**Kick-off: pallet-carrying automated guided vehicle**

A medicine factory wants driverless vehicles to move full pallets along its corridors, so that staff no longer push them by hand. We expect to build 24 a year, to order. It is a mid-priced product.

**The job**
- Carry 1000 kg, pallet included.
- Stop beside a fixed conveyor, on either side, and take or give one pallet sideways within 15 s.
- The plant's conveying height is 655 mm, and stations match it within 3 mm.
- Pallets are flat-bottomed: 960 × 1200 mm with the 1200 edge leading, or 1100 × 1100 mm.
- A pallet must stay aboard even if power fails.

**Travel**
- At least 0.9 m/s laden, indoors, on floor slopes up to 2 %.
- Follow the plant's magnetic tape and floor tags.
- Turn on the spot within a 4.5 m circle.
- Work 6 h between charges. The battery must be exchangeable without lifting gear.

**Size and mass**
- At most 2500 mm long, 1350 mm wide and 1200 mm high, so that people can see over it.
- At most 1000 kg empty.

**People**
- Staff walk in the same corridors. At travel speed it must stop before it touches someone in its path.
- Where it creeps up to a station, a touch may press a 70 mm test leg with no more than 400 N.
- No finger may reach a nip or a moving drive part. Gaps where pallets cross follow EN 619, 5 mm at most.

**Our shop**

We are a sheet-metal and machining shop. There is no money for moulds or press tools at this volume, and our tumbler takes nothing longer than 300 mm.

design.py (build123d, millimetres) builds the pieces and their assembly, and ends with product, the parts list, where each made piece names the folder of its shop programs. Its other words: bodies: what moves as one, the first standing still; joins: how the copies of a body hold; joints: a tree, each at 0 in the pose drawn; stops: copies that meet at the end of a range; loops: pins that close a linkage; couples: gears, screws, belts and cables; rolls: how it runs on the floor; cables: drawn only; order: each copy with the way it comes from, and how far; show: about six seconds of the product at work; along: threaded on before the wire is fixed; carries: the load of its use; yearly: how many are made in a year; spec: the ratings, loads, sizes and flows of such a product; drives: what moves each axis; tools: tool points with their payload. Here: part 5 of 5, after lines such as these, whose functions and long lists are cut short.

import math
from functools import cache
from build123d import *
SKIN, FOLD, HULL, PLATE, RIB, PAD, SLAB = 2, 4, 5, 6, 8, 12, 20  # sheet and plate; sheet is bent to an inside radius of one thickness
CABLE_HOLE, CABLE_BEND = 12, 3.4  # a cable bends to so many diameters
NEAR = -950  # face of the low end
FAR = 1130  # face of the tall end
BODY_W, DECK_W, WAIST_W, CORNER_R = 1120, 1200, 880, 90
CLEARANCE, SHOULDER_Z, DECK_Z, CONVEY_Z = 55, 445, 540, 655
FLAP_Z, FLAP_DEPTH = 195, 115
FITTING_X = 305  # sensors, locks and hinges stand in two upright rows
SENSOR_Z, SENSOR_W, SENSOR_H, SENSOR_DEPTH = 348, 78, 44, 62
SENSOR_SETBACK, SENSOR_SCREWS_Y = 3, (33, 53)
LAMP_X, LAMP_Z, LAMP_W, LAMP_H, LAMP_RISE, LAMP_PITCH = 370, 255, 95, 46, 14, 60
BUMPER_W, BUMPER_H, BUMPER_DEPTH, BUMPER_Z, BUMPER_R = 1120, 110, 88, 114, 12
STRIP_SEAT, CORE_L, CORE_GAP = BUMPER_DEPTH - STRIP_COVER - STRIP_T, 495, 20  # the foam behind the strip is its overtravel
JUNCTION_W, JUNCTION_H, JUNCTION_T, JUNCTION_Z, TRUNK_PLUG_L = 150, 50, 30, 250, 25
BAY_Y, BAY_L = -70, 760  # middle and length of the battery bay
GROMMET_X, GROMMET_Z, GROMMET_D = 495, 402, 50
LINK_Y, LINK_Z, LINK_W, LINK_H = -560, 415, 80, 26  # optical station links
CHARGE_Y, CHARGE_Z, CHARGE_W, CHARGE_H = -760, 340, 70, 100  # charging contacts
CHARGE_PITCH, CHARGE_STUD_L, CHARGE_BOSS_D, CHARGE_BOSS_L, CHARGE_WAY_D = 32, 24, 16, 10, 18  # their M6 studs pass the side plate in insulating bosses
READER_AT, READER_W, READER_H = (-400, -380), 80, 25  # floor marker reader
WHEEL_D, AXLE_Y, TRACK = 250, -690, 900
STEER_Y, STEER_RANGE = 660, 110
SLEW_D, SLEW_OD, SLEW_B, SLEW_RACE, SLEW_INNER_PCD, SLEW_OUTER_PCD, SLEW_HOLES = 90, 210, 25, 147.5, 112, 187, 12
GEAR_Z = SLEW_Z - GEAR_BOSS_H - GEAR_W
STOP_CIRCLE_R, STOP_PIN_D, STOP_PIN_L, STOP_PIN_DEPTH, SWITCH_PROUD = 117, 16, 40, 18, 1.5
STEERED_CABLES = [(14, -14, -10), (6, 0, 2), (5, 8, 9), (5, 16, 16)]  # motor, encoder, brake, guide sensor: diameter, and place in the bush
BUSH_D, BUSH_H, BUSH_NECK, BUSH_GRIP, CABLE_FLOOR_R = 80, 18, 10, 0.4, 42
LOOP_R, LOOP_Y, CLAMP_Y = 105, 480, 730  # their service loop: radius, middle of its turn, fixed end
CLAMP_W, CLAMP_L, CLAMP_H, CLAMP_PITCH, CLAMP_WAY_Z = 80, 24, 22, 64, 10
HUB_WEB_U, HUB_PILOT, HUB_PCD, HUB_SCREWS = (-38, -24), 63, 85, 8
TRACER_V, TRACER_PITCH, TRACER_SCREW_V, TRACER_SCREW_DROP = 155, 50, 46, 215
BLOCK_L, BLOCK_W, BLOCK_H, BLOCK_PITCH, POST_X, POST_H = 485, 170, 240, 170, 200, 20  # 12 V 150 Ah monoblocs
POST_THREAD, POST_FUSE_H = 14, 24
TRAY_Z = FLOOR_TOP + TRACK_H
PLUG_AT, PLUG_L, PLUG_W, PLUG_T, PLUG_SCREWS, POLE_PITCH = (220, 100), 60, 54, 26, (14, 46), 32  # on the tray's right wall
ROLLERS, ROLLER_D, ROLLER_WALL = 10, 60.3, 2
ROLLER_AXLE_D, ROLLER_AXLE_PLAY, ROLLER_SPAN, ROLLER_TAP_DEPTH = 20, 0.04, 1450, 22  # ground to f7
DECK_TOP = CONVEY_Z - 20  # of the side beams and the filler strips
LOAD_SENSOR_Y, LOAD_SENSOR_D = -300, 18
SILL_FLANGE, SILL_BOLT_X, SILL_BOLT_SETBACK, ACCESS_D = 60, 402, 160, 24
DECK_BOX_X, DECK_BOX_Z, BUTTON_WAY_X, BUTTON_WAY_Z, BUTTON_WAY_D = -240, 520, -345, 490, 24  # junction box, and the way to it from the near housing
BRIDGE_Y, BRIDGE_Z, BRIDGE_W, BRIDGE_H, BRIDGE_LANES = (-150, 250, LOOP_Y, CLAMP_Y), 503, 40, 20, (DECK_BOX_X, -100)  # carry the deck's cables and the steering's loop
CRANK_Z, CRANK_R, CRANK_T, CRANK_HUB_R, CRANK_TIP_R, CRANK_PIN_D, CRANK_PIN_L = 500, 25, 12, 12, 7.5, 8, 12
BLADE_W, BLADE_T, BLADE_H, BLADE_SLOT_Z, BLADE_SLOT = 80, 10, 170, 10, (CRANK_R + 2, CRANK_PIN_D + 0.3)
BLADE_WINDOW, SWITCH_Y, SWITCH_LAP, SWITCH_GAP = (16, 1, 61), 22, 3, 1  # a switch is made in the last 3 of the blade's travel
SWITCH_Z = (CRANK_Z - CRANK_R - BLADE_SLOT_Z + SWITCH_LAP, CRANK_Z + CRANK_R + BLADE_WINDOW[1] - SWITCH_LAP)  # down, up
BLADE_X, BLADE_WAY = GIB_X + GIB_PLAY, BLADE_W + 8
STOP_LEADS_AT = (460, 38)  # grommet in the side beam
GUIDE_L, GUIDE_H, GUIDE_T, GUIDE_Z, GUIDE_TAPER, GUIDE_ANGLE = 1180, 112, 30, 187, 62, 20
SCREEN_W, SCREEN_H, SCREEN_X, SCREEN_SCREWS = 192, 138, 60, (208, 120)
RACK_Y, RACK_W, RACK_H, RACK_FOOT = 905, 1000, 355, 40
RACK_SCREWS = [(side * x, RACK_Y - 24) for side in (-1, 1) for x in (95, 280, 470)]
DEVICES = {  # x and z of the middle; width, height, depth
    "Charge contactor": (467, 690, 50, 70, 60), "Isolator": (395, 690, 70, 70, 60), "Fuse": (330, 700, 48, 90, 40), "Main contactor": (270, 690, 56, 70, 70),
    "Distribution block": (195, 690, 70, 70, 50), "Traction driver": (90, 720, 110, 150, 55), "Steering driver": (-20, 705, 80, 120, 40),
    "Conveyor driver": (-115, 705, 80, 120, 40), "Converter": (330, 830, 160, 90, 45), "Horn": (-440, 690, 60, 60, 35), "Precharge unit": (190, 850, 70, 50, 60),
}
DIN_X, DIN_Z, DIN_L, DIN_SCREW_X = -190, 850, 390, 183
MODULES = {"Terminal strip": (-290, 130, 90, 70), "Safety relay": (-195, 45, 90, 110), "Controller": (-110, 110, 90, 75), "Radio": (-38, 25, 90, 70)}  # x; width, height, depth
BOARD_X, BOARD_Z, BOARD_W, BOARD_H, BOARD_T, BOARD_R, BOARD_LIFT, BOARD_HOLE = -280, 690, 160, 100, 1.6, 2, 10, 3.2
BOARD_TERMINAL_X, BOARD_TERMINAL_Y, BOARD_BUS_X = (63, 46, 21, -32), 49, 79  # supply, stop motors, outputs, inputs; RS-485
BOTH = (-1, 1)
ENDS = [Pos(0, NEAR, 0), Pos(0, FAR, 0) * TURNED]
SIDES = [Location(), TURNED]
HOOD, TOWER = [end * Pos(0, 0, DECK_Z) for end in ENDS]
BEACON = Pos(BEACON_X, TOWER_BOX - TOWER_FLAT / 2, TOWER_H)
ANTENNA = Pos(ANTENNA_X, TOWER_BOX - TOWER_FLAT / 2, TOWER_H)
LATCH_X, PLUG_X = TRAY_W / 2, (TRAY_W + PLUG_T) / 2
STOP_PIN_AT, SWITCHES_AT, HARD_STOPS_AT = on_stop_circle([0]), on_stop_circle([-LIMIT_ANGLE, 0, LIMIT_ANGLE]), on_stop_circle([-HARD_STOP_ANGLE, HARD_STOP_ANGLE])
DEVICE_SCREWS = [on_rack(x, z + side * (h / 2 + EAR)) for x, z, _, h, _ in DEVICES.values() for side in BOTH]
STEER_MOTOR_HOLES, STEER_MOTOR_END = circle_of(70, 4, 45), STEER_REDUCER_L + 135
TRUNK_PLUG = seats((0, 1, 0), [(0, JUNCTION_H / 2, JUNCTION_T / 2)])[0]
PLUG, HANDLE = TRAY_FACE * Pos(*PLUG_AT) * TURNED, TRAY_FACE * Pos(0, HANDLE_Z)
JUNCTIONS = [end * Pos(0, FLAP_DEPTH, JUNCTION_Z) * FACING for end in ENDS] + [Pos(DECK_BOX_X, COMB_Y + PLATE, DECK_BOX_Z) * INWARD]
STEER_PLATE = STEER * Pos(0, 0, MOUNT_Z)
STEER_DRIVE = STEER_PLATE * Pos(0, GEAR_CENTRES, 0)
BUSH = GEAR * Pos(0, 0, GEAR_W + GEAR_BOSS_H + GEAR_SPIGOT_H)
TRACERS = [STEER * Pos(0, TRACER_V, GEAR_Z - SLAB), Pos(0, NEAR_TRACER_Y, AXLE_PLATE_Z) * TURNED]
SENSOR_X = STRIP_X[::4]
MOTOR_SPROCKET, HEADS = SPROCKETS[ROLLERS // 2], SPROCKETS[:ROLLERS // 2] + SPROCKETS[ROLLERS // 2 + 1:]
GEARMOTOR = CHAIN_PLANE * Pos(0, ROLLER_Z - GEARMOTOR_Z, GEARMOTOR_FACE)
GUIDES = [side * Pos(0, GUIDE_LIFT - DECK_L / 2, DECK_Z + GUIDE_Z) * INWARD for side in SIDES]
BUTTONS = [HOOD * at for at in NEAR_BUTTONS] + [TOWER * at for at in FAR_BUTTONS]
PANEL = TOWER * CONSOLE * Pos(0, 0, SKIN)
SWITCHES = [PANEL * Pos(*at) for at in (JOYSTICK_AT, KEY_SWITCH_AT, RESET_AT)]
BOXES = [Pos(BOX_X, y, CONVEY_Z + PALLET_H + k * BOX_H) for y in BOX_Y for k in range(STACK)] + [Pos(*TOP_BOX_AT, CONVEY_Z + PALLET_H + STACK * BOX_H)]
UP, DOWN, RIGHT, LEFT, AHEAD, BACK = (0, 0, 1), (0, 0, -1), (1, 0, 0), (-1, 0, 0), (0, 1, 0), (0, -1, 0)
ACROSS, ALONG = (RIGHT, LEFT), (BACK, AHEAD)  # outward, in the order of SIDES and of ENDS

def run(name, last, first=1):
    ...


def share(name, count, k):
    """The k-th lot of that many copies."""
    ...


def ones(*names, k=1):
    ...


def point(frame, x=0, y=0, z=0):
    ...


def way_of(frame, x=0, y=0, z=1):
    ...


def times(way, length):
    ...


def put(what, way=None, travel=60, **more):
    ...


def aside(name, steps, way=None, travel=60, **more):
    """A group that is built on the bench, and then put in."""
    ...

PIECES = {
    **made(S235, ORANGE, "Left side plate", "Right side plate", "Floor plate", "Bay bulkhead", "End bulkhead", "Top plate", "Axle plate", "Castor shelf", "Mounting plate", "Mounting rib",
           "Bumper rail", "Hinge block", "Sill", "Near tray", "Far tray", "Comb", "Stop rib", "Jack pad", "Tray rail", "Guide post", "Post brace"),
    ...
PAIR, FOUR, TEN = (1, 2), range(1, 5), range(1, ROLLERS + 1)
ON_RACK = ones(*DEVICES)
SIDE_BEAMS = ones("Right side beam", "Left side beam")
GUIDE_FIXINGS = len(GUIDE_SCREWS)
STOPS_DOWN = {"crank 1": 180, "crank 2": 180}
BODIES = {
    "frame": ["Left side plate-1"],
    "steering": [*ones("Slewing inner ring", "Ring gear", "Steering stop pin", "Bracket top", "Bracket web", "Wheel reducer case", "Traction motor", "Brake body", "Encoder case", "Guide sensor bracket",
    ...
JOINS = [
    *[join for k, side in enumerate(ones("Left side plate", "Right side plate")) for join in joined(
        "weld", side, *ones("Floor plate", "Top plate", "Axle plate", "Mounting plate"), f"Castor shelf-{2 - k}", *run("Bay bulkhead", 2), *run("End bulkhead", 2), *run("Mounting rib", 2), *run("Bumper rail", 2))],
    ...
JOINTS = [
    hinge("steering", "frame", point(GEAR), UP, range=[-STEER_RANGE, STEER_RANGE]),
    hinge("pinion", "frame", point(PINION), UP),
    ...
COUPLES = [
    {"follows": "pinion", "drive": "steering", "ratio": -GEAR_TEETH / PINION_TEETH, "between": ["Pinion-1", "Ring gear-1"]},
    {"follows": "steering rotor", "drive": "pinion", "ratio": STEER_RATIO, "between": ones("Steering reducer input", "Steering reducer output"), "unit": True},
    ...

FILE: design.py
def chassis_steps():
    steps = [put("Left side plate-1"), put("Floor plate-1", RIGHT), put(run("Bay bulkhead", 2) + run("End bulkhead", 2), RIGHT), put(["Axle plate-1", "Mounting plate-1", *run("Castor shelf", 2)], RIGHT),
             put(run("Mounting rib", 2), UP, 100), put(run("Tray rail", 2), UP), put("Right side plate-1", RIGHT), put(run("Jack pad", 4), DOWN),
             *aside("top", [put("Top plate-1"), put(run("Weld nut", 4), DOWN), put(run("Deck pin", 2), UP)], UP),
             *[put(f"Bumper rail-{k}", way, 150) for k, way in zip(PAIR, ALONG)], put(run("Hinge block", 4), UP), put(run("Fork dowel", 4) + run("Unit dowel", 2), DOWN, 30), put(run("Grommet", 5), AHEAD, 20)]
    for k, out, inward in zip(PAIR, ALONG, ALONG[::-1]):
        steps += aside(f"bumper {k}", [put(f"Bumper foam-{k}"), put(f"Switching strip-{k}", inward, 90), put(share("Bumper core", 2, k), inward, 80), put(f"Bumper carrier-{k}", inward)], out)
        steps += [put([*share("Bumper screw", 4, k), f"Bumper grommet-{k}"], path=[times(inward, 135), times(DOWN, 120)]), put(f"Junction box-{k}", out, 120), put(share("Junction screw", 2, k), out, 20)]
    for k, out, inward in zip(PAIR, ACROSS, ACROSS[::-1]):
        steps += aside(f"fork {k}", [put(f"Load axle-{k}"), put(f"Fork cheek-{2 * k}", out, 130), put(ones("Load wheel centre", "Load wheel tread", "Load wheel bearings", k=k), out, 130),
                                     put(f"Fork cheek-{2 * k - 1}", out), put(f"Axle washer-{k}", out), put(f"Axle nut-{k}", out)], DOWN, 250)
        steps += [put(share("Fork bolt", 4, k), DOWN, 30), put(ones("Castor plate", "Castor fork", "Castor wheel", k=k), DOWN, 160), put(share("Castor screw", 4, k), DOWN, 20)]
        steps += [put(f"Station link-{k}", out), put(share("Link screw", 2, k), out, 20)]
    return steps + [*guide_sensor_steps(2, AHEAD), put("Marker reader-1", DOWN), put(run("Reader screw", 2), DOWN, 20),
                    put(["Charging block-1", *run("Charging bar", 2)], RIGHT), put(run("Charging screw", 2), RIGHT, 20)]


def guide_sensor_steps(k, behind):
    return [*aside(f"guide sensor {k}", [put(f"Guide sensor-{k}"), put(f"Guide sensor bracket-{k}", behind), put(share("Guide sensor screw", 2, k), behind, 20)], DOWN, 250),
            put(share("Guide bracket screw", 2, k), DOWN, 25)]


def drive_unit_steps():
    return [put("Steering plate-1"), put(ones("Slewing outer ring", "Slewing inner ring"), DOWN), put(run("Slewing screw", SLEW_HOLES) + run("Steering stop screw", 2), DOWN), put(run("Steering switch", 3), UP),
            *aside("ring gear", [put("Ring gear-1"), put("Steering stop pin-1", UP), put(run("Bracket dowel", 2), DOWN)], DOWN), put(run("Gear screw", SLEW_HOLES), DOWN),
            *aside("wheel bracket", [put("Bracket top-1"), put("Bracket web-1", DOWN), put("Cable floor-1", DOWN)], DOWN), put(run("Bracket screw", 6), DOWN), *guide_sensor_steps(1, BACK),
            put(ones("Wheel reducer case", "Wheel reducer output", "Wheel reducer input"), RIGHT, 150), put(run("Wheel reducer screw", 8), RIGHT),
            put(ones("Traction motor", "Traction rotor"), RIGHT, 80), put(run("Traction motor screw", 4), RIGHT), put(ones("Brake body", "Brake disc", "Brake lever"), RIGHT, 80), put(run("Brake screw", 3), RIGHT, 80),
            put(ones("Encoder case", "Encoder disc"), RIGHT), put(run("Encoder screw", 2), RIGHT), put("Encoder set screw-1", DOWN, 40),
            *aside("wheel", [put("Drive hub-1"), put("Drive tyre-1", RIGHT, 120)], LEFT, 200), put(run("Hub screw", HUB_SCREWS), LEFT),
            *aside("steering gear", [put(ones("Steering reducer case", "Steering reducer output", "Steering reducer input")), put("Pinion-1", DOWN), put("Pinion washer-1", DOWN, 20),
                                     put("Pinion screw-1", DOWN, 30)], UP, 90),
            put(run("Steering reducer screw", 4), UP), put(ones("Steering motor", "Steering rotor"), UP), put(run("Steering motor screw", 4), UP), put("Cable bush-1", UP)]


def battery_steps():
    steps = [put(run("Roller track", 2), UP, 30), *[put(share("Track screw", 2, k), path=[times(UP, 45), times(out, 100)]) for k, out in zip(PAIR, (LEFT, RIGHT))],
             *aside("battery", [put("Battery tray-1"), put(ones("Tray handle", "Battery socket"), RIGHT), put(run("Handle screw", 2) + run("Socket screw", 2), RIGHT), put(run("Battery packer", 4), UP, 140),
                                *[put(battery, UP, 160) for battery in run("Battery", 4)], put("Battery fuse-1", UP),
                                put("Battery strap-1", UP, 180), put(run("Strap screw", 2), AHEAD, 20), put(run("Strap screw", 4, 3), BACK, 20)], RIGHT, 850),
             put("Battery plug-1", path=[times(AHEAD, 30), times(RIGHT, 100)])]
    for k, out in zip(PAIR, ACROSS):
        steps += [put(f"Tray latch-{k}", out), put(share("Latch screw", 2, k), path=[times(UP, 45), times(out, 320)]), put(share("Tray screw", 2, k), out, 20)]
    steps.append(put("Tray bar-1", UP))
    for k, out in zip(PAIR, ACROSS):
        steps += [put(ones("Battery hatch", "Drive hatch", k=k), out), put(share("Hatch screw", 6, k) + share("Hatch screw", 4, 3 + k), out, 20)]
    return steps


def deck_steps():
    steps = [put("Sill-1"), put("Near tray-1", UP), put("Far tray-1", UP), put(run("Cable bridge", 4), LEFT, 80),
             put("Sill-2", LEFT, 240), *[step for k, beam, out in zip(PAIR, SIDE_BEAMS, ACROSS) for step in (put(beam, out, 220), put(f"Stop anvil-{k}", out))],
             put(run("Stop rib", 4), UP, 120), put("Comb-1", UP, 220), put(run("Filler strip", 6) + run("Sensor strip", 3), UP), put(run("Guide post", 8), UP, 120), put(run("Post brace", 4), UP, 90),
             put(["Tray grommet-1", *run("Beam grommet", 2)], UP, 20), put("Comb grommet-1", AHEAD, 20), put(run("Load sensor", 3), UP), put("Load sensor nut-2", DOWN, 220),
             *[put(f"Load sensor nut-{k}", path=[times(DOWN, 60), times(inward, 150), times(DOWN, 150)]) for k, inward in ((1, RIGHT), (3, LEFT))], put("Junction box-3", AHEAD), put(share("Junction screw", 2, 3), AHEAD, 20)]
    for k, out, inward in zip(PAIR, ACROSS, ACROSS[::-1]):
        steps += [put(f"Stop guide-{k}", UP, 100), put(f"Stop keeper-{k}", UP, 100), put(share("Stop guide screw", 4, k), out, 40), put(f"Stop blade-{k}", UP, 130),
                  *aside(f"stop drive {k}", [put(ones("Stop motor", "Stop motor shaft", k=k)), put(f"Stop bracket-{k}", out), put(share("Stop motor screw", 4, k), out, 20), put(share("Stop switch", 2, k), inward),
                                             put(f"Stop crank-{k}", out), put(f"Crank set screw-{k}", DOWN, 20)], DOWN, 120), put(share("Stop bracket screw", 2, k), DOWN, 20),
                  put(f"Crank pin-{k}", out), put(f"Stop guard-{k}", out, 180), put(share("Stop guard screw", 2, k), out, 20)]
    steps += aside("conveyor drive", [put(ones("Conveyor gearmotor", "Conveyor shaft")), put("Motor plate-1", BACK, 90), put(run("Gearmotor screw", 4), BACK), put("Motor sprocket-1", BACK, 80),
                                      put("Sprocket set screw-1", way_of(MOTOR_SPROCKET, -1, 0, 0), 20)], AHEAD, 100)
    steps += [put(run("Motor plate washer", 4), BACK, 20), put(run("Motor plate screw", 4), BACK, 30)]
    for k in TEN:
        steps += aside(f"roller {k}", [put(f"Roller tube-{k}"), put(f"Sprocket head-{k}", BACK), put(f"Roller hub-{k}", AHEAD),
                                       *[put(ones("Roller bearing outer ring", "Roller bearing inner ring", k=n), out) for n, out in zip((2 * k - 1, 2 * k), ALONG)],
                                       put(f"Roller axle-{k}", BACK, ROLLER_SPAN + 30), put(f"Roller spacer-{k}", BACK), put(f"Roller collar-{k}", AHEAD), put(f"Collar screw-{k}", UP, 20)], UP, 200)
    return steps + [put(run("Roller screw", ROLLERS), BACK, 30), *[put(f"Chain-{k}", in_place="wound") for k in TEN]]  # each is closed by a connecting link


def button_steps(k):
    return [put(ones("Stop button collar", "Stop button head", k=k), way_of(BUTTONS[k - 1])), put(f"Stop button contacts-{k}", way_of(BUTTONS[k - 1], z=-1), 30)]


def cover_steps():
    above, below = way_of(PANEL), way_of(PANEL, z=-1)
    steps = [*aside("controls", [put("Control plate-1"), put(run("Board standoff", 6), BACK, 20), put([*ON_RACK, "DIN rail-1", "IO board-1"], AHEAD),
                                 put(run("Device screw", len(DEVICE_SCREWS)) + run("Rail screw", 2) + run("Board screw", 6), AHEAD, 20), put(ones(*MODULES), AHEAD)], UP, 150),
             put(run("Control plate screw", len(RACK_SCREWS)), UP, 20),
             *aside("hood", [put("Hood wall-1"), put("Hood roof-1", UP, 150), *button_steps(1), *button_steps(2)], UP, 260),
             *aside("tower", [put("Tower wall-1"), put("Tower roof-1", UP, 400), put(run("Cover nut", 4), AHEAD, 20), put(run("Console nut", 4), below, 20), put(run("Lid nut", 6), BACK, 20),
                              *button_steps(3), *button_steps(4), put(run("Status lamp nut", 2), DOWN, 20), put(ones("Status lamp", "Antenna"), UP), put(run("Status lamp screw", 2), UP, 20),
                              put("Antenna nut-1", DOWN, 20)], UP, 400),
             put(run("Side screw", 2) + run("Side screw", 8, 7), LEFT, 20), put(run("Side screw", 6, 3), RIGHT, 20), put(run("Shim", 8), DOWN, 30), put("Hood cover-1", BACK),
             put("Wiring cover-1", BACK), put(run("Cover screw", 4), BACK, 20),
             *aside("console", [put("Console-1"), put(ones("Touch panel", "Joystick", "Key switch", "Reset button"), above), put(run("Touch panel screw", 4) + ones("Joystick contacts", "Key switch contacts", "Reset button contacts"), below)], above),
             put(run("Console screw", 4), above, 20),
             *aside("lid", [put("Lid-1"), put("Isolator handle-1", AHEAD), put("Isolator handle nut-1", BACK, 30)], AHEAD), put(run("Lid screw", 6), AHEAD, 20)]
    for k, out, inward, (right, left) in zip(PAIR, ALONG, ALONG[::-1], (ACROSS, ACROSS[::-1])):
        steps += aside(f"guide {k}", [put(f"Pallet guide-{k}"), put(share("Guide sleeve", GUIDE_FIXINGS, k), inward), put(share("Guide spacer", GUIDE_FIXINGS, k), out, 20)], inward)
        steps += [put(share("Guide screw", GUIDE_FIXINGS, k), inward), put(share("Face screw", 3, k), out, 20), put(f"Waist panel-{k}", out),
                  put(share("Waist screw", 2, 2 * k - 1), left, 20), put(share("Waist screw", 2, 2 * k), right, 20),
                  *[put(share("Shim", 2, 2 * k + n), path=[times(inward, 30), times(side, 180)]) for n, side in ((3, left), (4, right))]]
        for n in (2 * k - 1, 2 * k):
            steps += [put(ones("Hinge fixed leaf", "Hinge moving leaf", k=n), UP), put(share("Hinge foot screw", 3, n), UP, 20),
                      *aside(f"obstacle sensor {n}", [put(f"Sensor bracket-{n}"), put(f"Obstacle sensor-{n}", left), put(share("Sensor screw", 2, n), right, 20)], out, 130),
                      put(share("Sensor bracket screw", 2, n), out, 20)]
        locks = [step for n in (2 * k - 1, 2 * k) for step in (put(ones("Lock barrel", "Lock plug", k=n), out), put(f"Lock nut-{n}", inward), put(f"Lock cam-{n}", inward))]
        steps += aside(f"flap {k}", [put(f"Flap wall-{k}"), put(f"Flap shoulder-{k}", UP), put(share("Lamp", 2, k), out), put(share("Lamp screw", 4, k), inward, 20), *locks],
                       path=[(0, 0, 22), times(out, 150)])
        steps += [put(share("Hinge flap screw", 6, k), out, 20)]
    return steps


def cable(d, colour, *corners):
    """A cable by the corners of its way, which are rounded, to their fourth number if they have one; the name of a body among them puts the corners after it on that body."""
    body, way = "frame", []
    for corner in corners:
        if isinstance(corner, str):
            body = corner
        else:
            x, y, z, radius = (*corner, CABLE_BEND * d)[:4]
            way.append((body, Vector(x, y, z), radius))
    legs = [(b - a).normalized() for (_, a, _), (_, b, _) in zip(way, way[1:])]
    through = []
    for (body, at, radius), come, go in zip(way, [legs[0], *legs], [*legs, legs[-1]]):
        reach = radius * math.tan(math.radians(come.get_angle(go)) / 2)
        for spot, heading in ((at - come * reach, come), (at + go * reach, go)):
            if not through or (spot - Vector(*through[-1][1])).length > 1:
                through.append([body, [round(v, 2) for v in spot], [round(v, 4) for v in heading]])
    return {"d": d, "finish": f"{colour} rubber", "through": through}


def port(name, face, along=0, out=20):
    """A terminal on the control plate's device: its face, how far along it from the middle, and how far from the plate."""
    x, z, w, h = DEVICES[name][:4] if name in DEVICES else (MODULES[name][0], DIN_Z, *MODULES[name][1:3])
    return (x + face[0] * w / 2 + abs(face[2]) * along, RACK_Y + out, z + face[2] * h / 2 + abs(face[0]) * along)


def at_height(spot, z):
    return (spot[0], spot[1], z)


def jumper(d, colour, left, right, along=0):
    """Straight between neighbours on the control plate."""
    start = port(left, RIGHT, along)
    return cable(d, colour, start, at_height(port(right, LEFT), start[2]))


def loop(d, colour, start, end, z):
    return cable(d, colour, start, at_height(start, z), at_height(end, z), end)


def riser(end, z):
    """Along the waist at that height, and up through the far tray."""
    return [at_height(end, z), end]

def battery_cables():
    posts = [{side: (side * POST_X, BAY_Y + (k - 1.5) * BLOCK_PITCH, TRAY_Z + FOLD + BLOCK_H + POST_H) for side in BOTH} for k in range(4)]
    cables = [cable(11, "black", Vector(a[side]) + (0, 11, -7), Vector(b[side]) + (0, -11, -7)) for a, b, side in zip(posts, posts[1:], (-1, 1, -1))]
    x, (_, plug_y, plug_z) = PLUG_X, point(PLUG)
    upper, lower = plug_z + POLE_PITCH / 2, plug_z - POLE_PITCH / 2
    plus, minus = Vector(posts[0][1]) + (11, 0, POST_FUSE_H / 2), Vector(posts[3][1]) + (11, 0, -7)  # both leave sideways, and stay under the hatch's top
    cables += [cable(10, "red", plus, (x, plus.Y, plus.Z), (x, plug_y - 135, 300), (x, plug_y - 135, lower), (x, plug_y - PLUG_L, lower)),
               cable(10, "black", minus, (x, minus.Y, minus.Z), (x, plug_y - 105, minus.Z), (x, plug_y - 105, upper), (x, plug_y - PLUG_L, upper))]
    plus, minus, low, high = port("Isolator", DOWN, out=25), port("Distribution block", DOWN, -20, 35), GROMMET_Z - 6, GROMMET_Z + 6
    cables += [cable(10, "red", (x, plug_y + PLUG_L, lower), (x, plug_y + 115, lower), (x, plug_y + 115, low), (x, 400, low), (325, 400, 470), (325, plus[1], 470), (325, plus[1], 580), at_height(plus, 615), plus),
               cable(10, "black", (x, plug_y + PLUG_L, upper), (x, plug_y + 98, upper), (x, plug_y + 98, high), (x, 360, high), (minus[0], 360, 475), *riser(minus, 475))]
    for colour, side, end in (("red", 1, port("Charge contactor", DOWN, out=45)), ("black", -1, port("Distribution block", DOWN, 25, 44))):
        low, high, lane = CHARGE_Z + side * CHARGE_PITCH / 2, GROMMET_Z + side * 6, 350 + side * 5
        cables.append(cable(8, colour, (BODY_W / 2 - CHARGE_STUD_L, CHARGE_Y, low), (GROMMET_X, CHARGE_Y, low), (GROMMET_X, -620, low), (GROMMET_X, -510, high), (GROMMET_X, 460 + side * 6, high), (lane, 460 + side * 6, high),
                            (lane, 460 + side * 6, high + 60), (lane, end[1], high + 60), (lane, end[1], 575), at_height(end, 575), end))
    return cables


def control_cables():
    strip, relay, plc = "Terminal strip", "Safety relay", "Controller"
    board_y, board_top = RACK_Y + BOARD_LIFT + BOARD_T + 2, BOARD_Z + BOARD_TERMINAL_Y
    coil, charge_coil, minus, horn, lamp = port("Main contactor", UP, out=50), port("Charge contactor", UP, out=35), port("Distribution block", UP), port("Horn", UP), port(strip, UP, -50, 40)
    from_relay, from_plc, precharge = port(relay, DOWN, out=85), port(plc, DOWN, 20, 66), port("Precharge unit", DOWN, -25, 50)
    torque_off, logic, speed = port(relay, DOWN, 16, 32), port(strip, DOWN, 58, 38), port(relay, DOWN, -13, 53)
    key, remote, aerial, radio = point(SWITCHES[1], -5, 0, -65), port("Converter", UP, 15), point(TOWER * ANTENNA, z=-14), port("Radio", UP, out=55)
    lit = point(PANEL, SCREEN_X + SCREEN_W / 2 - 0.3, 25, -20)
    drivers = (("Conveyor driver", "Steering driver"), ("Steering driver", "Traction driver"))
    bus = port(plc, DOWN, -52, board_y - RACK_Y)
    reset, button, screen = point(SWITCHES[2], z=-65), point(BUTTONS[3], z=-72), point(PANEL, SCREEN_X + 40, 10, -32)
    buttons = [[point(at, x, 0, -33) for x in (side * 9.85, side * 45)] for at, side in zip(BUTTONS, (1, -1, 1, -1))]
    cables = [
        loop(8, "red", port("Fuse", UP, 16), port("Charge contactor", UP), 775),
        jumper(10, "red", "Fuse", "Isolator", -10), jumper(10, "red", "Main contactor", "Fuse"), jumper(10, "red", "Distribution block", "Main contactor"),
        jumper(8, "red", "Traction driver", "Distribution block", -15), jumper(8, "black", "Traction driver", "Distribution block", -45),
        loop(8, "grey", port("Distribution block", DOWN, -20, 13), port("Steering driver", DOWN, 32, 13), 612), loop(7, "grey", port("Distribution block", DOWN, 20, 13), port("Conveyor driver", DOWN, 30, 13), 598),
        cable(4, "red", port("Fuse", UP), port("Converter", DOWN)), cable(4, "black", minus, at_height(minus, 810), port("Converter", LEFT, -20)),
        loop(7, "grey", port("Converter", UP, -60), port(strip, UP, 30), 922),
        loop(5, "yellow", port(strip, DOWN, 58, 28), port(relay, DOWN, -2, 28), 785), loop(4, "grey", port(relay, DOWN, 10, 45), port(plc, DOWN, -40, 45), 785),
        loop(4, "blue", port(plc, DOWN, 42, 28), port("Radio", DOWN, 0, 28), 785),
        loop(4, "red", port(plc, DOWN, 42, 45), port("Radio", DOWN, 0, 45), 785), cable(4, "red", port(strip, UP, 15, lit[1] - RACK_Y), (port(strip, UP, 15)[0], *lit[1:]), lit),
        *[loop(5, colour, port(strip, UP, 50, out), port(plc, UP, -40, out), 915) for colour, out in (("red", 45), ("violet", 55), ("grey", 65))],
        cable(5, "black", aerial, at_height(aerial, 930), at_height(radio, 930), radio),
        cable(5, "violet", port(plc, DOWN, -5), port("Conveyor driver", UP)),
        cable(5, "yellow", torque_off, at_height(torque_off, 745), port("Conveyor driver", LEFT, 40, 32)), cable(4, "red", logic, at_height(logic, 757), port("Conveyor driver", LEFT, 52, 38)),
        *[jumper(d, colour, *pair, along) for pair in drivers for d, colour, along in ((5, "violet", 0), (5, "yellow", 20), (4, "red", 40))],
        cable(5, "green", port("Traction driver", LEFT, 53, 53), at_height(speed, 773), speed),
        cable(4, "yellow", from_relay, at_height(from_relay, 760), (precharge[0], from_relay[1], 760), at_height(precharge, 760), precharge),
        loop(4, "yellow", port("Precharge unit", DOWN, 20, 50), coil, 760), loop(5, "red", port("Precharge unit", DOWN, 20, 28), port("Main contactor", UP, -15, 28), 750),
        cable(4, "grey", point(SWITCHES[1], -5, 0, -47), key, at_height(remote, key[2]), remote), cable(4, "yellow", point(SWITCHES[1], 5, -19, -33), point(SWITCHES[2], 5, 19, -33)),
        cable(4, "grey", from_plc, at_height(from_plc, 772), (charge_coil[0], from_plc[1], 772), at_height(charge_coil, 772), charge_coil),
        *[cable(d, "grey", (BOARD_X - x, board_y, port(strip, DOWN)[2]), (BOARD_X - x, board_y, board_top)) for x, d in zip(BOARD_TERMINAL_X, (5, 7, 7, 7))],
        cable(4, "violet", (BOARD_X + BOARD_BUS_X, board_y, BOARD_Z), at_height(bus, BOARD_Z), bus),
        cable(4, "grey", horn, at_height(horn, DIN_Z), port(strip, LEFT)),
        cable(4, "grey", point(TOWER * BEACON, z=-8), at_height(point(TOWER * BEACON), 930), (-400, point(TOWER * BEACON)[1], 930), (-400, lamp[1], 930), at_height(lamp, 930), lamp),
        cable(6, "blue", screen, Vector(screen) + Vector(way_of(PANEL)) * (port(plc, UP)[2] - screen[2]) / way_of(PANEL)[2]),
        *[cable(4, "grey", point(at, 5, 0, -47), turn, at_height(end, turn[2]), end) for at, end in zip(SWITCHES, (port(plc, UP, 30, 35), port(plc, UP, 45, 12))) for turn in [point(at, 5, 0, -65)]],
        cable(4, "yellow", point(SWITCHES[2], z=-47), reset, port(relay, RIGHT, 35, reset[1] - RACK_Y)),
        cable(5, "yellow", *buttons[2], *[(x, 880, z) for x, _, z in (buttons[2][1], buttons[3][1])], *buttons[3][::-1]),
        cable(5, "yellow", point(BUTTONS[3], z=-47), button, (button[0], RACK_Y + 85, DIN_Z + 35), port(relay, LEFT, 35, 85)),
        cable(5, "yellow", buttons[0][0], buttons[1][0]),
    ]
    return cables


def drive_cables():
    y, slot = STEER_Y, GEAR_Z - SLAB / 2
    level, over, bush = BRIDGE_Z + CLAMP_WAY_Z, BRIDGE_Z + 21, point(BUSH, z=BUSH_H)[2]
    power, encoder, brake, tracer = port("Traction driver", DOWN, 30, 42), port("Traction driver", DOWN, -20, 42), port("Terminal strip", DOWN, 50, 50), port("Terminal strip", DOWN, 25, 50)

    def steered(k, colour, fixed, clamp_y, moving):
        """From the control plate to the clamp, round the service loop, down through the bush and out along the bracket's slot."""
        d, x, v = STEERED_CABLES[k]
        lane, r = 2 * LOOP_R - x, LOOP_R - x
        return cable(d, colour, *fixed, (lane, clamp_y, level), (lane, LOOP_Y - r, level, r), (x, LOOP_Y - r, level, r), (x, y + v, level, LOOP_R), "steering", (x, y + v, bush), (x, y + v, slot),
                     (moving[0][0], y + v, slot), *moving)

    def down_to(k, u, height):
        return [(u, y + STEERED_CABLES[k][2], WHEEL_D / 2 + height)]

    cables = [
        steered(0, "orange", [power, at_height(power, level), (power[0], 870, level)], 800, down_to(0, 195, 92)),
        steered(1, "green", [encoder, at_height(encoder, level), (encoder[0], 870, level)], 785, down_to(1, 318, 28.9)),
        steered(2, "grey", [brake, at_height(brake, over), (brake[0], 770, over), (130, 770, over)], 770, down_to(2, 298, 50.7)),
        steered(3, "violet", [tracer, at_height(tracer, over), (tracer[0], 762, over), (130, 762, over)], 762,
                [at_height(point(TRACERS[0], 125, 12), slot), *[point(TRACERS[0], x, 12, -TRACER_SCREW_DROP) for x in (125, 90)]]),
    ]
    for d, colour, side, along in ((8, "orange", 1, 30), (6, "green", -1, -20)):
        socket = point(STEER_DRIVE, side * 42, 0, STEER_MOTOR_END - 55)
        cables.append(cable(d, colour, socket, at_height(socket, 500), *riser(port("Steering driver", DOWN, along, 33), 500)))
    for (x, v), lane, z, along in zip(SWITCHES_AT, (-130, -70, 70), (458, 466, 458), (-32, -10, 15)):
        top = point(STEER_PLATE, x, v, 50 - SLAB - SWITCH_PROUD)
        cables.append(cable(4, "black", top, at_height(top, z), (lane, top[1] + 30, z), (lane, 880, z), *riser(port("Steering driver", DOWN, along, 22), z)))
    rear, end = point(GEARMOTOR, z=245), port("Conveyor driver", DOWN, 15, 32)
    return cables + [cable(10, "orange", rear, (0, -330, rear[2]), (end[0], -330, rear[2]), (end[0], -270, rear[2]), (end[0], -210, BRIDGE_Z + 5), *riser(end, BRIDGE_Z + 5))]


def end_cables():
    near, far = [port("Terminal strip", DOWN, along, 50) for along in (-50, -25)]
    top, bottom, middle, face = JUNCTION_Z + JUNCTION_H / 2, JUNCTION_Z - JUNCTION_H / 2, FLAP_DEPTH - JUNCTION_T / 2 - 3, FLAP_DEPTH - JUNCTION_T + 3
    y, x, plugs = NEAR + middle, -GROMMET_X, [point(box * TRUNK_PLUG, z=TRUNK_PLUG_L) for box in JUNCTIONS]
    tracer, reader = point(TRACERS[1], 60, 12, 22 - TRACER_SCREW_DROP), (*READER_AT, CLEARANCE)
    cables = [
        cable(10, "grey", plugs[0], at_height(plugs[0], 350), (0, -770, 350), (x, -770, 350), (x, -620, 350), (x, -510, GROMMET_Z), (x, 400, GROMMET_Z), (near[0], 400, GROMMET_Z), (near[0], 400, 475),
              *riser(near, 475)),
        cable(10, "grey", plugs[1], at_height(plugs[1], 350), (0, far[1], 350), *riser(far, 350)),
        cable(5, "violet", tracer, at_height(tracer, 135), (tracer[0], y, 135), (tracer[0], y, bottom)),
        cable(5, "black", reader, at_height(reader, 145), (reader[0], -520, 145), (60, -520, 145), (60, y, 145), (60, y, bottom)),
        *[cable(5, "black", (side * BODY_W / 2, LINK_Y, LINK_Z), (side * 20, LINK_Y, LINK_Z), (side * 20, y, 380), (side * 20, y, top)) for side in BOTH],
    ]
    for k, end in zip(PAIR, ENDS):
        cables.append(cable(5, "yellow", *[point(end, *p) for p in ((0, -STRIP_SEAT, BUMPER_Z), (0, middle, BUMPER_Z), (0, middle, bottom))]))
        for side in BOTH:
            x, upper, lower = side * FITTING_X, JUNCTION_Z + 12, JUNCTION_Z - 12
            sensor = [(x, SENSOR_SETBACK + SENSOR_DEPTH + 10, SENSOR_Z), (x, 98, SENSOR_Z), (x, 98, 300), (x, 55, 300), (side * 60, 55, 300), (side * 60, 55, upper), (side * 60, face, upper)]
            fixed = [(side * 60, face, lower), (side * 60, 50, lower), (side * 110, 50, lower), (side * 110, 50, 200), (side * 150, 50, 200)]
            moving = [(side * 250, 30, 222), (side * LAMP_X, 30, 222), (side * LAMP_X, 30, LAMP_Z), (side * LAMP_X, 8, LAMP_Z)]
            cables += [cable(5, "black", *[point(end, *p) for p in sensor]), cable(4, "black", *[point(end, *p) for p in fixed], f"flap {k}", *[point(end, *p) for p in moving])]
    return cables


def deck_cables():
    def socket(column, row):
        return point(JUNCTIONS[2], 24 * column - 60, -12 * row, JUNCTION_T - 3)

    def lane(*corners):
        *way, (_, y, z), end = corners
        return [*way, corners[-2], (end[0], y, z), (end[0], -480, z), (end[0], -570, end[2]), end]

    def under_beam(side, start, spot, z, *corners):
        """From a stop's drive up through the side beam's grommet, and inboard."""
        x, y = STOP_LEADS_AT[0] + spot[0], STOP_LEADS_AT[1] + spot[1]
        return [point(side, *p) for p in (start, *corners, (x, y, start[2]), (x, y, z))]

    trunk, end, plug = point(JUNCTIONS[2] * TRUNK_PLUG, z=TRUNK_PLUG_L), port("Terminal strip", DOWN, 0, 50), socket(0, -1)
    button, way_y, level = point(BUTTONS[0], z=-72), NEAR + SILL_BOLT_SETBACK, BRIDGE_Z + 5
    cables = [cable(10, "grey", trunk, at_height(trunk, 428), (trunk[0], -545, 428), (trunk[0], -480, level), (trunk[0], 780, level), (end[0], 870, level), *riser(end, level)),
              cable(5, "yellow", point(BUTTONS[0], z=-47), button, (BUTTON_WAY_X, way_y, 640), (BUTTON_WAY_X, way_y, BUTTON_WAY_Z), (BUTTON_WAY_X, -580, BUTTON_WAY_Z), (plug[0], -580, plug[2]), plug)]
    for side, motor, switches in zip(SIDES, (5, 0), (4, 1)):
        cables.append(cable(5, "black", *lane(*under_beam(side, (STOP_LEADS_AT[0], 21, CRANK_Z), (0, 4), 579), socket(motor, 1))))
        for row, z, height in zip(BOTH, SWITCH_Z, (561, 567)):
            cables.append(cable(4, "black", *lane(*under_beam(side, (BLADE_X - SWITCH_GAP - 40, SWITCH_Y, z), (4 * row, -3), height, (505, SWITCH_Y, z)), socket(switches, row))))
    return cables + [cable(4, "black", *lane((x, LOAD_SENSOR_Y, DECK_TOP - 50), (x, LOAD_SENSOR_Y, z), socket(*place))) for x, z, place in zip(SENSOR_X, (553, 571, 553), ((2, 1), (3, 1), (3, -1)))]


product = {
    "name": "Pallet-carrying automated guided vehicle, 1000 kg",
    "yearly": 24,
    "pieces": PIECES,
    "bodies": BODIES,
    "joins": JOINS,
    "joints": JOINTS,
    "couples": COUPLES,
    "loops": [{"between": [f"blade {k}", f"crank {k}"], "type": "slot", "at": point(side, BLADE_X + BLADE_T / 2, 0, CRANK_Z + CRANK_R), "axis": RIGHT, "along": AHEAD} for k, side in zip(PAIR, SIDES)],
    "stops": [{"joint": f"flap {k}", "at": 90, "between": ones("Hinge moving leaf", "Hinge block", k=2 * k)} for k in PAIR],
    "rolls": {"along": AHEAD, "wheels": [["drive wheel", "Drive tyre-1"], *[[f"load wheel {k}", f"Load wheel tread-{k}"] for k in PAIR], *[[f"castor wheel {k}", f"Castor wheel-{k}"] for k in PAIR]],
              "driven_by": "drive wheel"},
    "drives": [
        {"joint": "drive wheel", "by": ones("Traction motor", "Traction rotor"), "rated": 143, "peak": 380, "speed": 480, "brake": True},
        {"joint": "steering", "by": ones("Steering motor", "Steering rotor"), "rated": 210, "peak": 500, "speed": 90},
        {"joint": "conveyor", "by": ones("Conveyor gearmotor", "Conveyor shaft"), "rated": 48, "peak": 90, "speed": 300, "brake": True},
        *[{"joint": f"crank {k}", "by": ones("Stop motor", "Stop motor shaft", k=k), "rated": 5, "peak": 5, "speed": 300} for k in PAIR]],  # their bridges limit the current
    "tools": [{"on": "Roller axle-5", "at": (0, 0, CONVEY_Z), "payload_kg": 1000}],  # the payload lies on eight rollers
    "carries": [{"on": run("Roller tube", 9, 2), "newtons": 9810}],
    # Rails
    #   48 V, 100 A: four 12 V 150 Ah blocks, 150 A fuse on the plus post, plug, isolator with its handle on the lid, 100 A fuse, main contactor, distribution block; 25 mm2, red and black.
    #     The precharge unit lies across the main contactor, and closes it when the drivers' capacitors stand at 90 %; 2.4 A at most.
    #   48 V, 40 A charging: contact plate, charge contactor (switched by the controller), 50 A fuse, load side of the isolator; 16 mm2.
    #   24 V, 14 A: 10 A control fuse, converter, terminal strip. The key switch is wired to the converter's remote input, so at off, or under 42 V, everything is dead and both brakes are shut.
    #     The strip feeds, in red, the controller and from it the radio, the touch panel, and the three drivers' logic, brake output and switches; also safety relay, IO board and the three junction boxes.
    #   24 V switched, 6 A twice: from two contacts of the safety relay, by the terminal strip, to the traction brake and to the IO board's bridges.
    # Drives; each motor lead has a keyed plug at its driver, so that the deck comes off with its wiring
    #   Traction motor, 37 A rated, 100 A peak: traction driver, orange 4 x 6 mm2 through the slewing bore; its encoder: the driver's input and on to the safety relay's speed monitor, green.
    #   Traction brake, 24 V 1 A: between the switched 24 V and IO board output 1, grey, through the bore. Its hand release, behind the drive hatch, lets a dead vehicle be pushed.
    #     A varistor lies across its coil. Its lead has 5 x 0.34 mm2: two cores for the coil, and three for the hand release's changeover switch, by the strip to the safety relay.
    #   The cables through the bore are torsion types, 180 degrees a metre. Between bush and clamp 0.8 m lie free in a loop of R89 or more: 138 degrees a metre; they are drawn to twist over the bush alone
    #   Steering motor, 11 A rated, 33 A peak: steering driver, orange 4 x 1.5 mm2; its encoder, green, and the home and two limit switches, black: the driver's inputs.
    #   Conveyor gearmotor, 8 A rated, 16 A peak, with Hall sensors and 24 V 0.5 A brake: conveyor driver and its brake output, orange.
    #     The last load sensor slows it to 0.03 m/s before the pallet meets a stop, and it backs off 5 mm before a stop is lowered.
    #   Stop motors, 24 V 2.8 A: the IO board's two bridges, by the deck's junction box and trunk.
    # Signals; each trunk has 19 cores of 0.75 mm2 and an M23 plug of 8 A a pole, and the three take 57 of the strip's 78 ways
    #   CAN 1, violet: controller, three drivers. CAN 2, violet: controller, terminal strip, two guide sensors, marker reader, two station links. RS-485: controller, IO board. Ethernet, blue: radio, touch panel.
    #   The radio's coaxial lead, black, goes to the antenna on the tower.
    #   IO board inputs, by the deck's trunk: three load sensors, and each stop's up and down switch; one of the two must be made, and the vehicle drives only with both stops' up switches made.
    #   IO board outputs 2 to 5: near lamps, far lamps, status lamp, horn.
    #   Controller inputs: joystick and key switch; by the ends' trunks and the strip, grey, the four obstacle sensors' warning zones.
    # Stop circuit, yellow; every input of the safety relay has two channels
    #   Four stop buttons and two switching strips drop the main contactor, the switched 24 V and the three drivers' safe torque off, so all five drives stop and both brakes close, until the reset button is pressed.
    #   The traction brake's hand release acts as a stop button, so the vehicle can't drive while it is latched.
    #   The leading obstacle sensors' stop zones, whose fans reach down to 50 above the floor, drop safe torque off and the traction brake until the zone has been clear for 2 s.
    #     Laden, from 1.05 m/s, the vehicle runs 0.21 m in 0.2 s and brakes in 0.41 m; the zone is 1 m long.
    #   With the zones muted at a station, or the key at hand, the speed monitor stops it above 0.2 m/s: 0.035 m, within the 0.05 m by which the foam gives after the strip has switched.
    #     At hand, with the reset button held, a pressed strip is bridged, so that the joystick can back the vehicle away from it.
    # A cable of several cores is drawn as one, and ties and lugs are left out
    "cables": [*battery_cables(), *control_cables(), *drive_cables(), *end_cables(), *deck_cables()],
    "order": [*chassis_steps(), *aside("drive unit", drive_unit_steps(), DOWN, 600), put(run("Unit bolt", 6), DOWN, 380), *battery_steps(), *aside("deck", deck_steps(), UP, 200), put(run("Sill bolt", 4), UP, 30),
              put("Cable clamp-1", path=[times(UP, 5), times(BACK, 100)]), put(run("Clamp screw", 2), path=[times(DOWN, 28), times(AHEAD, 420)]),
              *cover_steps(), put("Pallet-1", UP, 400), *[put(box, UP, 100) for box in run("Box", len(BOXES))]],
    "show": [{"move": {"drive wheel": -540}, "seconds": 1.5}, {"move": {"steering": 90}, "seconds": 1}, {"move": {"steering": -45}, "seconds": 1.5}, {"move": {"steering": 0}, "seconds": 0.5},
             {"move": STOPS_DOWN, "seconds": 0.7}, {"move": {"conveyor": 720, "pallet": round(2 * math.pi * ROLLER_D)}, "seconds": 2.5},
             {"move": {"conveyor": 0, "pallet": 0}, "seconds": 2.5}, {"move": {"crank 1": 0, "crank 2": 0}, "seconds": 0.7}],
    "spec": {"grams": 760000, "size": [FAR - NEAR + 2 * BUMPER_DEPTH, DECK_W, None], "volts": 48, "watts": 2400,
             "loads": [{"on": "Stop blade-1", "newtons": 7000, "way": RIGHT, "at": (BLADE_X, 0, CONVEY_Z + 12)},  # a full pallet that fails to slow down: 12.5 J into 2 kN/mm
                       {"on": "Pallet guide-1", "newtons": 2600, "way": BACK, "at": point(GUIDES[0], GUIDE_L / 2 - GUIDE_TAPER, 0, GUIDE_T)}]},  # the conveyor's rated pull on a lead-in
}
